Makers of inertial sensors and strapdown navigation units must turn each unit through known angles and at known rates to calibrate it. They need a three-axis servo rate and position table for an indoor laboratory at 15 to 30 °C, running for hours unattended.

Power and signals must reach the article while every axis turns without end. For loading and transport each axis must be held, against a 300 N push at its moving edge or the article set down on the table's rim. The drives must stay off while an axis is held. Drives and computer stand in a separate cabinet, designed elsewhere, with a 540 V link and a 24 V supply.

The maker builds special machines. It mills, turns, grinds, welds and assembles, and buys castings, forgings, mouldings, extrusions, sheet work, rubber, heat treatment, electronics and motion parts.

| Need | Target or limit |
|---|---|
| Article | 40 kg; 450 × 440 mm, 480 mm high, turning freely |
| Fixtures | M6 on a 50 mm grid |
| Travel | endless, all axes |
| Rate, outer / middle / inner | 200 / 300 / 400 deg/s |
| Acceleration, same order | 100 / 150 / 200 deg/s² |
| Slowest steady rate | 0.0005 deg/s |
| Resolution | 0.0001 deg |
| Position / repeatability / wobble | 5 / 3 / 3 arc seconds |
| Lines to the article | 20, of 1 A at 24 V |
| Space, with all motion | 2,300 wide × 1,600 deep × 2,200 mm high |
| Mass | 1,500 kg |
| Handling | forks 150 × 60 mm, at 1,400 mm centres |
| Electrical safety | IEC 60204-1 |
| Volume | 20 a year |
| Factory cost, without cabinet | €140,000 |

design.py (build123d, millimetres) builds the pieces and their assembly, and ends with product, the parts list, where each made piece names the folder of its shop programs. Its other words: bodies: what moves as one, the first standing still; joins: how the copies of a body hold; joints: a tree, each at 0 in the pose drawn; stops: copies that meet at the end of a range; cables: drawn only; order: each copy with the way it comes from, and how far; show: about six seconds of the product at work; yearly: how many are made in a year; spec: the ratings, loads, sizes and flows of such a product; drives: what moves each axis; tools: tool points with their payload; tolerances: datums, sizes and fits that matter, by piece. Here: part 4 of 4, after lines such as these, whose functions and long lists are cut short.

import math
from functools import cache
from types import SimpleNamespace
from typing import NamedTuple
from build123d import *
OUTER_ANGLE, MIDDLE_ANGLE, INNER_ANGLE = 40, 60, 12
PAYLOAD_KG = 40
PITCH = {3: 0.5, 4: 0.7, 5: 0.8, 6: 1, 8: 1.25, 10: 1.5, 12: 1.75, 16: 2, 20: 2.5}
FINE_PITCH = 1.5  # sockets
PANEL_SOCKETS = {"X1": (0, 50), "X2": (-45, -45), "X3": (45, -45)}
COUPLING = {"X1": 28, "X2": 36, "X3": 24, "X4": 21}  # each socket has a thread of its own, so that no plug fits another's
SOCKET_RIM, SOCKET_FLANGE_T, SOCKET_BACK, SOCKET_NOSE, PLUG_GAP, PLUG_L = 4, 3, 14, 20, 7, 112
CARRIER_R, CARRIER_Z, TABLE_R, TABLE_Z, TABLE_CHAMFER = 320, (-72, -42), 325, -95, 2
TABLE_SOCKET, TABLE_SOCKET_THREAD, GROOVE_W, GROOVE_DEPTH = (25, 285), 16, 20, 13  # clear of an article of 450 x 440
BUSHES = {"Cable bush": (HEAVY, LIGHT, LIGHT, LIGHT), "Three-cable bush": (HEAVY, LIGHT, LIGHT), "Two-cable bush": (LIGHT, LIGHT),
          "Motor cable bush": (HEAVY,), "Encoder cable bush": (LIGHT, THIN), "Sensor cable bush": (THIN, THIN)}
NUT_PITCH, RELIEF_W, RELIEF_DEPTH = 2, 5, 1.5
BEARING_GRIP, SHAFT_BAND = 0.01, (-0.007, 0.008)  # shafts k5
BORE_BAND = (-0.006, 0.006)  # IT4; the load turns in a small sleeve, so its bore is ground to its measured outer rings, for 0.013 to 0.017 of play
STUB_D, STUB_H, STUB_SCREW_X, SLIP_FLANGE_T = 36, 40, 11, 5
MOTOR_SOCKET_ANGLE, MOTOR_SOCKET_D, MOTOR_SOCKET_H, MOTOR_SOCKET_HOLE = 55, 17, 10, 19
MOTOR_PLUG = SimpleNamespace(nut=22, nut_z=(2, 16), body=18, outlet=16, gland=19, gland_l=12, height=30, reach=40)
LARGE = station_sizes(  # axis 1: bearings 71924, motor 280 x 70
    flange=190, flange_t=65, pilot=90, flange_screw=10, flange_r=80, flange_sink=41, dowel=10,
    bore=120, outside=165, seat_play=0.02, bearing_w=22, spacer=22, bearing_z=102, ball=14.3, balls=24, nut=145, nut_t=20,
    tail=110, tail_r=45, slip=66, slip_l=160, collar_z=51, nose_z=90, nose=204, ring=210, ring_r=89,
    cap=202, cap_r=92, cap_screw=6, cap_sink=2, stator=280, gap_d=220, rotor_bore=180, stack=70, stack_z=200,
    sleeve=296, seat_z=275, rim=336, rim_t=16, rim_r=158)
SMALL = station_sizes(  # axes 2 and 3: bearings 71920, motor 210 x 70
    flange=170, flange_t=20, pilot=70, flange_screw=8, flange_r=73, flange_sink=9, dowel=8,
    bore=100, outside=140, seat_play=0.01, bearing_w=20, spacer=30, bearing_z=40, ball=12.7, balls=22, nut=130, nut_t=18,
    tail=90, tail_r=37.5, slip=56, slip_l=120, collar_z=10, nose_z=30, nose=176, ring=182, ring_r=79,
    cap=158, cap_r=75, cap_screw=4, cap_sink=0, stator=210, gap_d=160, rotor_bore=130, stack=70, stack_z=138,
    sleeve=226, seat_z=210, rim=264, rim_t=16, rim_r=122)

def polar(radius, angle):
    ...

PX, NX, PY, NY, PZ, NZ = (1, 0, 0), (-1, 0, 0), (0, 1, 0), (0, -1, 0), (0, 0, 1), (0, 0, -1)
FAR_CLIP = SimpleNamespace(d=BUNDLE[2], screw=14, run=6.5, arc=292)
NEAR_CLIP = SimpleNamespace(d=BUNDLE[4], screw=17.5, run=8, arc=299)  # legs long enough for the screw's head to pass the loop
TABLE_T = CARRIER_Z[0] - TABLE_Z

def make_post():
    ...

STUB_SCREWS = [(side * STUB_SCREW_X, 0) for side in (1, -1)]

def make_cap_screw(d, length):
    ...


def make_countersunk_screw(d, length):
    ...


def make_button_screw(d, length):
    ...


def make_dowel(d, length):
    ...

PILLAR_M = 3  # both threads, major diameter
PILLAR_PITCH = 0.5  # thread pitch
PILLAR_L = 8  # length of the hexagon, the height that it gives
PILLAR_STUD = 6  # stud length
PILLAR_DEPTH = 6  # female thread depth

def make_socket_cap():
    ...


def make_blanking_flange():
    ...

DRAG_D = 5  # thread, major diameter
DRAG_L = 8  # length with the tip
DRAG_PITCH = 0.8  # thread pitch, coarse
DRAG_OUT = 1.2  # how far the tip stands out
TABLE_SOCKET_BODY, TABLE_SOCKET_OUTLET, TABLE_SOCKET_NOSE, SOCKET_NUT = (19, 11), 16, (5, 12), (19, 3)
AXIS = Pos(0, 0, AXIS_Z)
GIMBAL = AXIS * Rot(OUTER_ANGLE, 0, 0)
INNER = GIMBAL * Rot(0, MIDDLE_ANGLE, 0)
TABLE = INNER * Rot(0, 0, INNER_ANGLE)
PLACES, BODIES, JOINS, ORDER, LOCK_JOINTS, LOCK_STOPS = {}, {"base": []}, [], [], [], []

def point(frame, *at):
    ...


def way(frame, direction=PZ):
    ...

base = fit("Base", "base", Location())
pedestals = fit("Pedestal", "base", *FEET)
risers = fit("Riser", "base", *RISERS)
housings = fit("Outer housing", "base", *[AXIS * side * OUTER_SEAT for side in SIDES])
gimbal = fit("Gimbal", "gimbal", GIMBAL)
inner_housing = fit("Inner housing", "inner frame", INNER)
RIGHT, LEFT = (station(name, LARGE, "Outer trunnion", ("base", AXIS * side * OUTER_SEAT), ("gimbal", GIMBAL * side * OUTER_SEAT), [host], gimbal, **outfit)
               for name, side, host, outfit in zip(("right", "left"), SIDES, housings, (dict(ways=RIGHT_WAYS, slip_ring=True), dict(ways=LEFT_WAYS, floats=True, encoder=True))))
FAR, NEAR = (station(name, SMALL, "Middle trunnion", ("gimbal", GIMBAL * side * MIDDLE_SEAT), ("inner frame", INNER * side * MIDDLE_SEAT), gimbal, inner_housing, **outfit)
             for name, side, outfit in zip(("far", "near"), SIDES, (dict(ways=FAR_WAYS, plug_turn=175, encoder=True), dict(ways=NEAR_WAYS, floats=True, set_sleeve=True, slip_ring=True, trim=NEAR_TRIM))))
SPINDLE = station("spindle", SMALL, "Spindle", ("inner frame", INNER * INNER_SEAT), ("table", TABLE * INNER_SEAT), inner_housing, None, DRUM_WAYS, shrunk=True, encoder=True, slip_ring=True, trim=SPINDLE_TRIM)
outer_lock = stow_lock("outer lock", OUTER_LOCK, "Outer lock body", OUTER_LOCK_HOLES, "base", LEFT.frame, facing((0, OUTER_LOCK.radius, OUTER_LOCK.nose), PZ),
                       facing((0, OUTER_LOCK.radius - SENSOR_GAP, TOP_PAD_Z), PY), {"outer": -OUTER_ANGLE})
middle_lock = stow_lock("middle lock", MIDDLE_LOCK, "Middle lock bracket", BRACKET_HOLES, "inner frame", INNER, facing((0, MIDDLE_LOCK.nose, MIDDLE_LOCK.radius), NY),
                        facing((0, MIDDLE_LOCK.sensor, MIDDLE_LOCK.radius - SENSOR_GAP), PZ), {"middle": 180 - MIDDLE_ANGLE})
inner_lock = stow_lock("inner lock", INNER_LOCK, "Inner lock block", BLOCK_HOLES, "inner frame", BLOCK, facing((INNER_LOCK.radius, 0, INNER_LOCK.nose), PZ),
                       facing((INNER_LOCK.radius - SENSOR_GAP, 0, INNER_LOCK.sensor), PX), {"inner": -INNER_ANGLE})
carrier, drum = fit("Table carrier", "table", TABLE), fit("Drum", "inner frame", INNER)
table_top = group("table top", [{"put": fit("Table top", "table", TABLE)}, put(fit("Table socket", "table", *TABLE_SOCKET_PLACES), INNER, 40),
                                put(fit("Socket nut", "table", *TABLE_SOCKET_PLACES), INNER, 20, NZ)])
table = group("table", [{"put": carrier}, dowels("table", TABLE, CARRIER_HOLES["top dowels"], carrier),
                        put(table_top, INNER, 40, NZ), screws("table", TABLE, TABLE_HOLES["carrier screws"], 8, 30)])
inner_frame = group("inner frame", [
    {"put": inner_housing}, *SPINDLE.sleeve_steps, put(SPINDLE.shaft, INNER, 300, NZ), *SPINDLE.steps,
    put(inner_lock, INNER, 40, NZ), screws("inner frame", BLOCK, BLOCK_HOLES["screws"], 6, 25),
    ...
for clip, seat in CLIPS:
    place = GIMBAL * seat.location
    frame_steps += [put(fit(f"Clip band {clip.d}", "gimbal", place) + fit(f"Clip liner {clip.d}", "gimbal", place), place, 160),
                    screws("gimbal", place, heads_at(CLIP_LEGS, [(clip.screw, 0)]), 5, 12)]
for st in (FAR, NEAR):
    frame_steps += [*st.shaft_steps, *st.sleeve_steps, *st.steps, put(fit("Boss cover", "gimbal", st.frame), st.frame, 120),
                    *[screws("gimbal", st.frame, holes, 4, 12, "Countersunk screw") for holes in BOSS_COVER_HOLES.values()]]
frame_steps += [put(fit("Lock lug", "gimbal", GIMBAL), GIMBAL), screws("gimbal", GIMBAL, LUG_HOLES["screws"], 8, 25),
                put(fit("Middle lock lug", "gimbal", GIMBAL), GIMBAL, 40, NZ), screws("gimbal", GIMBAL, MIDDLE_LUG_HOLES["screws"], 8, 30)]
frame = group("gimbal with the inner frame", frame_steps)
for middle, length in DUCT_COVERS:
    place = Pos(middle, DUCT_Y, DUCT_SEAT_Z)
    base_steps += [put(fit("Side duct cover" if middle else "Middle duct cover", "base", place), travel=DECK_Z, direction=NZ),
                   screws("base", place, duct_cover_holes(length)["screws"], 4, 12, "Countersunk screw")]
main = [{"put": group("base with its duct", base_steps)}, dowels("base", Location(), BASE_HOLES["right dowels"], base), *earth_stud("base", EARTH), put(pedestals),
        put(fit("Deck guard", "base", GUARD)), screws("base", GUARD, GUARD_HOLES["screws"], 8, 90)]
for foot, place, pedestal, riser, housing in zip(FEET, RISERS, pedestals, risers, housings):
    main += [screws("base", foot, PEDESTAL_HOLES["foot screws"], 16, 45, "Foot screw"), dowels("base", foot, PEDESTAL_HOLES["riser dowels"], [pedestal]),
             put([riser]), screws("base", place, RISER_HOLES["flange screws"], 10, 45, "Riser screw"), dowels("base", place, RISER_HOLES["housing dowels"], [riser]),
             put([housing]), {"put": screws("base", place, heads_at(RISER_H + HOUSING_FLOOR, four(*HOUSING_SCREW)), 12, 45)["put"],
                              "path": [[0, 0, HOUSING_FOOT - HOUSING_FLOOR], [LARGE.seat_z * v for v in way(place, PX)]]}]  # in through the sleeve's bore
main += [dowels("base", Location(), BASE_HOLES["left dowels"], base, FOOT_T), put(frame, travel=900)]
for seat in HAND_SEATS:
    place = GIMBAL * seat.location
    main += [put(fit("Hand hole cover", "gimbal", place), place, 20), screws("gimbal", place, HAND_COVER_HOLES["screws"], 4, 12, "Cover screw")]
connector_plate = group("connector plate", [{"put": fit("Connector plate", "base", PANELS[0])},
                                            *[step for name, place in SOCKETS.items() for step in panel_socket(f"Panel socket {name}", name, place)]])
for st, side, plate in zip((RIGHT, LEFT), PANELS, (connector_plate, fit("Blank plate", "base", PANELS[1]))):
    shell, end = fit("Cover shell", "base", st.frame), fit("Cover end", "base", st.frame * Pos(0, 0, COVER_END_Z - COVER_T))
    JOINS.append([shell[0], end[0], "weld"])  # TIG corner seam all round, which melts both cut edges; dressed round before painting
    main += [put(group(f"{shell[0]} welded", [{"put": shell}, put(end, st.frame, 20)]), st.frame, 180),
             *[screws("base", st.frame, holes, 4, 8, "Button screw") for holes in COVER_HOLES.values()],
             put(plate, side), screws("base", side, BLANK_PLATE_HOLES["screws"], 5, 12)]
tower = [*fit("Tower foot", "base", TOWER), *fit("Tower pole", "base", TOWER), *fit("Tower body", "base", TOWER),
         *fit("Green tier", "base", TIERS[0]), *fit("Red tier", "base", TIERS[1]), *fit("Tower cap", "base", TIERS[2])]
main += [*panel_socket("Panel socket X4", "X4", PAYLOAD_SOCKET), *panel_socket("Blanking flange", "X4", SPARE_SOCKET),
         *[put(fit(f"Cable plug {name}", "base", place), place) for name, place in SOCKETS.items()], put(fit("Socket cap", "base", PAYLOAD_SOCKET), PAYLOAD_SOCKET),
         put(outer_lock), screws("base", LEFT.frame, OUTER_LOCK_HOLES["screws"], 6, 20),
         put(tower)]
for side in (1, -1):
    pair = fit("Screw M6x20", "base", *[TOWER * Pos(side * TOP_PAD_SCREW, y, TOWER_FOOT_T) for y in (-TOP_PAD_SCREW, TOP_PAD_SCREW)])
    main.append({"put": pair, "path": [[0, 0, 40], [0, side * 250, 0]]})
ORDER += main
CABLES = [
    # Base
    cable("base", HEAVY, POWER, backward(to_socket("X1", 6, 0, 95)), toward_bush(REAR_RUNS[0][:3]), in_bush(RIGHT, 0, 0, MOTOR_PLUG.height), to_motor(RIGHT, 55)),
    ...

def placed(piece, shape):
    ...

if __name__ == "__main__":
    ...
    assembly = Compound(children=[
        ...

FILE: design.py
        *placed("Socket cap", make_socket_cap()),  # Socket cap
        *placed("Blanking flange", make_blanking_flange()),  # Blanking flange
        *placed("Post", make_post()),  # Post
        *placed("Black screw M4x20", make_countersunk_screw(4, 20)),  # Black screw M4x20
        *placed("Button screw M4x8", make_button_screw(4, 8)),  # Button screw M4x8
        *placed("Countersunk screw M4x12", make_countersunk_screw(4, 12)),  # Countersunk screw M4x12
        *placed("Cover screw M4x12", make_countersunk_screw(4, 12)),  # Cover screw M4x12
        *placed("Dowel 6x12", make_dowel(6, 12)),  # Dowel 6x12
        *placed("Dowel 8x16", make_dowel(8, 16)),  # Dowel 8x16
        *placed("Dowel 10x20", make_dowel(10, 20)),  # Dowel 10x20
        *placed("Dowel 12x24", make_dowel(12, 24)),  # Dowel 12x24
        *placed("Foot screw M16x45", make_cap_screw(16, 45)),  # Foot screw M16x45
        *placed("Lock screw M12x25", make_cap_screw(12, 25)),  # Lock screw M12x25
        *placed("Lock screw M12x35", make_cap_screw(12, 35)),  # Lock screw M12x35
        *placed("Lock screw M12x60", make_cap_screw(12, 60)),  # Lock screw M12x60
        *placed("Riser screw M10x45", make_cap_screw(10, 45)),  # Riser screw M10x45
        *placed("Screw M3x6", make_cap_screw(3, 6)),  # Screw M3x6
        *placed("Screw M3x8", make_cap_screw(3, 8)),  # Screw M3x8
        *placed("Screw M3x20", make_cap_screw(3, 20)),  # Screw M3x20
        *placed("Screw M4x8", make_cap_screw(4, 8)),  # Screw M4x8
        *placed("Screw M4x12", make_cap_screw(4, 12)),  # Screw M4x12
        *placed("Screw M4x16", make_cap_screw(4, 16)),  # Screw M4x16
        *placed("Screw M5x12", make_cap_screw(5, 12)),  # Screw M5x12
        *placed("Screw M5x16", make_cap_screw(5, 16)),  # Screw M5x16
        *placed("Screw M6x16", make_cap_screw(6, 16)),  # Screw M6x16
        *placed("Screw M6x20", make_cap_screw(6, 20)),  # Screw M6x20
        *placed("Screw M6x25", make_cap_screw(6, 25)),  # Screw M6x25
        *placed("Screw M6x40", make_cap_screw(6, 40)),  # Screw M6x40
        *placed("Screw M8x20", make_cap_screw(8, 20)),  # Screw M8x20
        *placed("Screw M8x25", make_cap_screw(8, 25)),  # Screw M8x25
        *placed("Screw M8x30", make_cap_screw(8, 30)),  # Screw M8x30
        *placed("Screw M8x45", make_cap_screw(8, 45)),  # Screw M8x45
        *placed("Screw M8x90", make_cap_screw(8, 90)),  # Screw M8x90
        *placed("Screw M10x40", make_cap_screw(10, 40)),  # Screw M10x40
        *placed("Screw M12x45", make_cap_screw(12, 45)),  # Screw M12x45
    ])

BLUE, PALE = "#1550c0 paint", "#d9d4c7 paint"
# Iron castings are stress relieved and aluminium ones aged to T6 before they are cut; the shafts' bar comes quenched and tempered
IRON, CAST_ALUMINIUM, STEEL, SHAFT_STEEL = "cast iron", "aluminium A356", "steel C45", "alloy steel 42CrMo4"
ALUMINIUM, HARD_ALUMINIUM = "aluminium 6061-T6", "aluminium 7075-T6"
MADE = {
    "Base": (IRON, BLUE), "Pedestal": (IRON, BLUE), "Riser": (IRON, PALE), "Deck guard": (ALUMINIUM, "black paint"),
    "Connector plate": ("aluminium 5052-H32", BLUE), "Blank plate": ("aluminium 5052-H32", BLUE),
    "Outer housing": (CAST_ALUMINIUM, PALE), "Cover shell": ("steel DC01", PALE), "Cover end": ("steel DC01", PALE),
    "Gimbal": (CAST_ALUMINIUM, PALE), "Boss cover": (CAST_ALUMINIUM, PALE), "Inner housing": (CAST_ALUMINIUM, BLUE), "Drum": (CAST_ALUMINIUM, BLUE),
    "Drum cap": (ALUMINIUM, "#0c0c0e paint"), "Table carrier": (ALUMINIUM, "dark grey anodised aluminium"), "Table top": (HARD_ALUMINIUM, "aluminium"),
    "Post": (STEEL, "blackened steel"), "Outer lock body": (STEEL, PALE), "Lock lug": (HARD_ALUMINIUM, PALE),
    "Middle lock bracket": (HARD_ALUMINIUM, "aluminium"), "Inner lock block": (HARD_ALUMINIUM, "aluminium"),
    "Outer trunnion": (SHAFT_STEEL, "steel"), "Middle trunnion": (SHAFT_STEEL, "steel"), "Spindle": (SHAFT_STEEL, "steel"),
    "Torque arm": ("stainless steel 304", "stainless steel"), "Trim weight": (STEEL, "blackened steel"), "Interface board": ("FR4", "green"),
    "Middle duct cover": ("galvanised steel DX51D", "zinc steel"), "Side duct cover": ("galvanised steel DX51D", "zinc steel"),
    "Hand hole cover": ("aluminium 5052-H32", PALE), "Middle lock lug": (HARD_ALUMINIUM, PALE), "Balance weight": (STEEL, "blackened steel"),
    **{name: ("rubber EPDM", "black rubber") for name in BUSHES},
    **{f"{size} {name}": look for size in ("Large", "Small") for name, look in (
        ("sleeve", (IRON, "cast iron")), ("labyrinth ring", (ALUMINIUM, "aluminium")), ("inner spacer", (STEEL, "steel")), ("outer spacer", (STEEL, "steel")),
        ("bearing cap", (STEEL, "blackened steel")), ("shim", ("steel DC01", "ground steel")), ("rotor hub", (ALUMINIUM, "aluminium")), ("end plate", (ALUMINIUM, "aluminium")))},
}


def bought(name, material, finish, grams, *threads):
    return {"bought": name, "material": material, "finish": finish, "grams": grams, **({"threads": list(threads)} if threads else {})}


def thread(male, d, pitch, z0, z1, x=0, y=0):
    return {"male": male, "d": d, "pitch": pitch, "from": [x, y, z0], "to": [x, y, z1]}


def bearing_seat(s, d, band):
    return {"features": [{"at": [d / 2, 0, s.bearing_z + s.bearing_w], "size": band, "ra": 0.4}]}


def station_parts(size, s, bearing, bearing_grams, motor, motor_grams, nut_type, nut_grams, slip_ring, slip_grams):
    nut = f"slotted lock nut {nut_type}, M{s.bore}x{NUT_PITCH}, {s.nut} x {s.nut_t}"
    return {
        f"{size} bearing inner ring": bought(bearing, "bearing steel", "ground steel", bearing_grams[0]),
        f"{size} bearing outer ring": bought(bearing, "bearing steel", "ground steel", bearing_grams[1]),
        f"{size} bearing balls": bought(bearing, "steel balls in a phenolic cage", "steel", bearing_grams[2]),
        f"{size} lock nut": bought(nut, STEEL, "blackened steel", nut_grams, thread(False, s.bore, NUT_PITCH, 0, s.nut_t)),
        f"{size} stator stack": bought(motor, "laminated silicon steel", "steel", motor_grams[0]),
        f"{size} stator windings": bought(motor, "copper, potted", "copper", motor_grams[1]),
        f"{size} motor socket": bought(motor, "PA6-GF30 V0", "black plastic", 20,
                                       thread(True, MOTOR_SOCKET_D, 1, s.top + MOTOR_SOCKET_H, s.top, *polar(s.socket_r, MOTOR_SOCKET_ANGLE))),
        f"{size} rotor": bought(motor, "steel ring with neodymium magnets", "nickel", motor_grams[2]),
        f"{size} slip ring body": bought(slip_ring, ALUMINIUM, "black anodised aluminium", slip_grams),
        f"{size} slip ring stub": bought(slip_ring, ALUMINIUM, "aluminium", 110, *[thread(False, 4, PITCH[4], STUB_H, STUB_H - 9, x, y) for x, y in STUB_SCREWS]),
    }


LARGE_TORQUE, SMALL_TORQUE = (110, 330), (58, 175)  # N m, rated and peak, of one motor
ENCODER = "absolute optical angle encoder, ring 150, two read heads, 26 bit BiSS-C, 5 V 0.5 A"
DRAG = "set screw with nylon tip M5 x 8, socket 2.5"
TOWER_LAMP = "signal tower 70, LED, red and green, with buzzer, pole and foot, 24 V 3 W"
INSERTS = {"X1": ("11 poles, 630 V 16 A", 45, 110), "X2": ("16 poles at 6 pitch, 630 V 10 A", 70, 150),  # with the grams of socket and plug
           "X3": ("37 poles, 60 V 2 A", 35, 90), "X4": ("26 poles, 60 V 2 A", 30, None)}
CLIP_TYPES = {FAR_CLIP.d: (f"P-clip {FAR_CLIP.d} mm, band 12 wide, rubber-lined steel, M5", 6.3, 1.5),  # with the grams of band and liner
              NEAR_CLIP.d: (f"rubber-lined steel clip for a bundle of {NEAR_CLIP.d}, band 12 wide, M5 hole {NEAR_CLIP.screw} from the bundle's axis", 8.1, 2.1)}
BOUGHT = {
    **station_parts("Large", LARGE, "angular contact ball bearing 71924 P4, 120 x 165 x 22, of a matched back-to-back set DB, preload 900 N", (400, 500, 290),
                    f"frameless torque motor 280 x 70, bore 180, {LARGE_TORQUE[0]} N m at 5 A, peak {LARGE_TORQUE[1]} N m at 15 A, 540 V, thermistor", (9600, 5200, 6200), "KML24", 780,
                    "capsule slip ring 66 x 160, 62 ways: 12 at 10 A 600 V, 50 at 2 A", 1300),
    **station_parts("Small", SMALL, "angular contact ball bearing 71920 P4, 100 x 140 x 20, of a matched back-to-back set DB, preload 750 N", (280, 350, 190),
                    f"frameless torque motor 210 x 70, bore 130, {SMALL_TORQUE[0]} N m at 3 A, peak {SMALL_TORQUE[1]} N m at 9 A, 540 V, thermistor", (5700, 3200, 3400), "KM20", 700,
                    "capsule slip ring 56 x 120, 42 ways: 6 at 10 A 600 V, 36 at 2 A", 750),
    "Encoder ring": bought(ENCODER, "stainless steel 304", "stainless steel", 700), "Read head": bought(ENCODER, "zinc die casting", "black", 20),
    "Lock sensor": bought("inductive proximity sensor 12 x 30, flush, 2 mm, PNP, normally closed, 24 V", "brass", "nickel", 20),
    "Standoff": bought("male-female hexagon standoff M3 x 8 + 6, 5.5 across flats, brass", "brass", "brass", 1.78,
                       thread(True, PILLAR_M, PILLAR_PITCH, -1.5 * PILLAR_PITCH, -PILLAR_STUD), thread(False, PILLAR_M, PILLAR_PITCH, PILLAR_L, PILLAR_L - PILLAR_DEPTH)),
    **{f"Panel socket {name}": bought(f"circular flange socket, coupling M{d}x1.5, keyed, {INSERTS[name][0]}", "zinc die casting", "black", INSERTS[name][1],
                                      thread(True, d, FINE_PITCH, SOCKET_FLANGE_T, SOCKET_NOSE)) for name, d in COUPLING.items()},
    **{f"Cable plug {name}": bought(f"circular cable plug, coupling M{COUPLING[name]}x1.5, keyed, {INSERTS[name][0]}, with the cabinet's cable", "PA6-GF30 V0", "black plastic", INSERTS[name][2],
                                    thread(False, COUPLING[name], FINE_PITCH, PLUG_GAP, SOCKET_NOSE)) for name in PANEL_SOCKETS},
    "Socket cap": bought(f"protective cap for a circular socket, M{COUPLING['X4']}x1.5", "PA6", "black plastic", 45, thread(False, COUPLING["X4"], FINE_PITCH, PLUG_GAP, SOCKET_NOSE)),
    "Blanking flange": bought("blanking flange for a circular socket's cut-out, 29 x 29 x 3", "zinc die casting", "black", 16),
    "Motor plug": bought("right-angle power plug, coupling M17x1, keyed, 6 poles, 630 V 16 A", "zinc die casting", "nickel", 60, thread(False, MOTOR_SOCKET_D, 1, MOTOR_PLUG.nut_z[0], MOTOR_SOCKET_H)),
    **{f"Clip band {d}": bought(name, "zinc steel", "zinc steel", grams) for d, (name, grams, _) in CLIP_TYPES.items()},
    **{f"Clip liner {d}": bought(name, "rubber EPDM", "black rubber", grams) for d, (name, _, grams) in CLIP_TYPES.items()},
    "Earth lug": bought("bare ring terminal 2.5 mm2, M4", "copper, tinned", "tin", 1.2),
    "Spring washer": bought("spring lock washer M4, DIN 7980, square section, 4.1 x 7 x 1.2", "zinc steel", "zinc steel", 0.188),
    "Drag screw": bought(DRAG, "steel, 45H", "black steel", 0.67, thread(True, DRAG_D, DRAG_PITCH, DRAG_OUT, DRAG_L)), "Drag tip": bought(DRAG, "pa66", "white nylon", 0.012),
    "Socket nut": bought("thin panel nut M16x1.5, hexagon 19, 3 thick, brass", "brass", "nickel", 3, thread(False, TABLE_SOCKET_THREAD, FINE_PITCH, 0, SOCKET_NUT[1])),
    "Table socket": bought("rear-mounting circular socket M16x1.5, keyed, 12 pins, 30 V 1.5 A, with a moulded right-angle lead", "brass", "nickel", 24,
                           thread(True, TABLE_SOCKET_THREAD, FINE_PITCH, TABLE_SOCKET_NOSE[0], GROOVE_DEPTH - TABLE_T)),
    "Tower foot": bought(TOWER_LAMP, "PA6-GF30", "black plastic", 90), "Tower pole": bought(TOWER_LAMP, ALUMINIUM, "chrome", 150),
    "Tower body": bought(TOWER_LAMP, "ABS", "white plastic", 170), "Tower cap": bought(TOWER_LAMP, "ABS", "white plastic", 20),
    "Green tier": bought(TOWER_LAMP, "PC", "#12352c plastic", 70), "Red tier": bought(TOWER_LAMP, "PC", "#d8141c plastic", 70),
}
STANDARDS = {"Screw": ("ISO4762", "zinc steel"), "Foot screw": ("ISO4762", BLUE), "Riser screw": ("ISO4762", PALE), "Lock screw": ("ISO4762", "blackened steel"), "Button screw": ("ISO7380", "zinc steel"),
             "Countersunk screw": ("ISO10642", "zinc steel"), "Cover screw": ("ISO10642", PALE), "Black screw": ("ISO10642", "blackened steel"), "Dowel": ("ISO2338", "steel")}
FASTENERS = {name: {"bought": f"{STANDARDS[kind][0]} {size}", "finish": STANDARDS[kind][1]} for name in PLACES for kind, _, size in [name.rpartition(" ")] if kind in STANDARDS}
CENTRE = point(AXIS, 0, 0, 0)

product = {
    "name": "Three-axis servo rate and position table",
    "yearly": 20,
    "pieces": {**{name: {"folder": name.lower().replace(" ", "_").replace("-", "_"), "material": material, "finish": finish} for name, (material, finish) in MADE.items()}, **BOUGHT, **FASTENERS},
    "bodies": BODIES,
    "joins": JOINS,
    "tolerances": {"Small sleeve": bearing_seat(SMALL, SMALL.outside + SMALL.seat_play, BORE_BAND),
                   **{name: bearing_seat(s, s.bore + BEARING_GRIP, SHAFT_BAND) for name, s in (("Outer trunnion", LARGE), ("Middle trunnion", SMALL), ("Spindle", SMALL))},
                   "together": [["Inner housing", "Small sleeve"]]},
    "joints": [
        {"name": "outer", "type": "hinge", "on": "base", "moves": "gimbal", "at": CENTRE, "axis": PX},
        {"name": "middle", "type": "hinge", "on": "gimbal", "moves": "inner frame", "at": CENTRE, "axis": way(GIMBAL, PY)},
        {"name": "inner", "type": "hinge", "on": "inner frame", "moves": "table", "at": CENTRE, "axis": way(INNER)},
        *LOCK_JOINTS],
    "stops": LOCK_STOPS,
    # Direct drive and balanced links, no brakes. Axes 1 and 2 have a motor at each end: the ratings are the pair's, though "by" names one of the two
    "drives": [
        {"joint": "outer", "by": RIGHT.stator + RIGHT.rotor, "rated": 2 * LARGE_TORQUE[0], "peak": 2 * LARGE_TORQUE[1], "speed": 200},
        {"joint": "middle", "by": FAR.stator + FAR.rotor, "rated": 2 * SMALL_TORQUE[0], "peak": 2 * SMALL_TORQUE[1], "speed": 300},
        {"joint": "inner", "by": SPINDLE.stator + SPINDLE.rotor, "rated": SMALL_TORQUE[0], "peak": SMALL_TORQUE[1], "speed": 400}],
    # The payload stands in place of the posts, not on top of them, and above about 300 high it needs limits on axis 2
    "tools": [{"on": "Table top-1", "at": point(TABLE, 0, 0, TABLE_Z), "payload_kg": PAYLOAD_KG}],
    # The cabinet and the guard round the table are left out, and the cables end at the three plugs
    # The cabinet takes 380 V 50 Hz. It holds the breaker, the fuses, five servo drives, the computer and a safety relay.
    # The stop button, or the guard's opening, brakes the axes electrically and then cuts the drives; they are enabled only while all three locks are clear.
    # Whenever the drives are off, with the mains too, resting contacts short each motor's windings, so that an unlocked axis can only creep.
    # Before a run the computer reads the unbalance of axis 2 from its motors' current, and names the weights to add or take off.
    # Rails: 540 V link, 40 A peak, to the drives; 24 V 2 A from the cabinet; 5 V 1 A from each interface board.
    # X1, upper plug: drives 1 and 2 to the right and left motors of axis 1 (15 A peak each, 1.5 mm2) with their thermistors; earth to the base.
    # X2, front plug: drives 3 and 4 through the outer slip ring to the motors of axis 2, and drive 5 through the outer
    #   and middle slip rings to the motor of axis 3 (9 A peak each, 1 mm2), with their thermistors; one cable for each motor.
    # X3, rear plug: 24 V and the computer's BiSS and lock inputs: to board 1 (encoder 1, outer lock), to the tower, through the
    #   outer slip ring to board 2 (encoder 2), and on through the middle slip ring to board 3 (encoder 3, middle and inner locks).
    # X4, on the riser: 24 payload lines of 1.5 A through all three slip rings to the two sockets in the table.
    "cables": CABLES,
    "order": ORDER,
    "show": [{"move": {"outer": -OUTER_ANGLE, "middle": 180 - MIDDLE_ANGLE, "inner": 90}, "seconds": 2},
             {"move": {"inner": 450}, "seconds": 2},
             {"move": {"outer": 180, "middle": 360, "inner": 720}, "seconds": 3}],
    "spec": {"grams": 1315000},
}
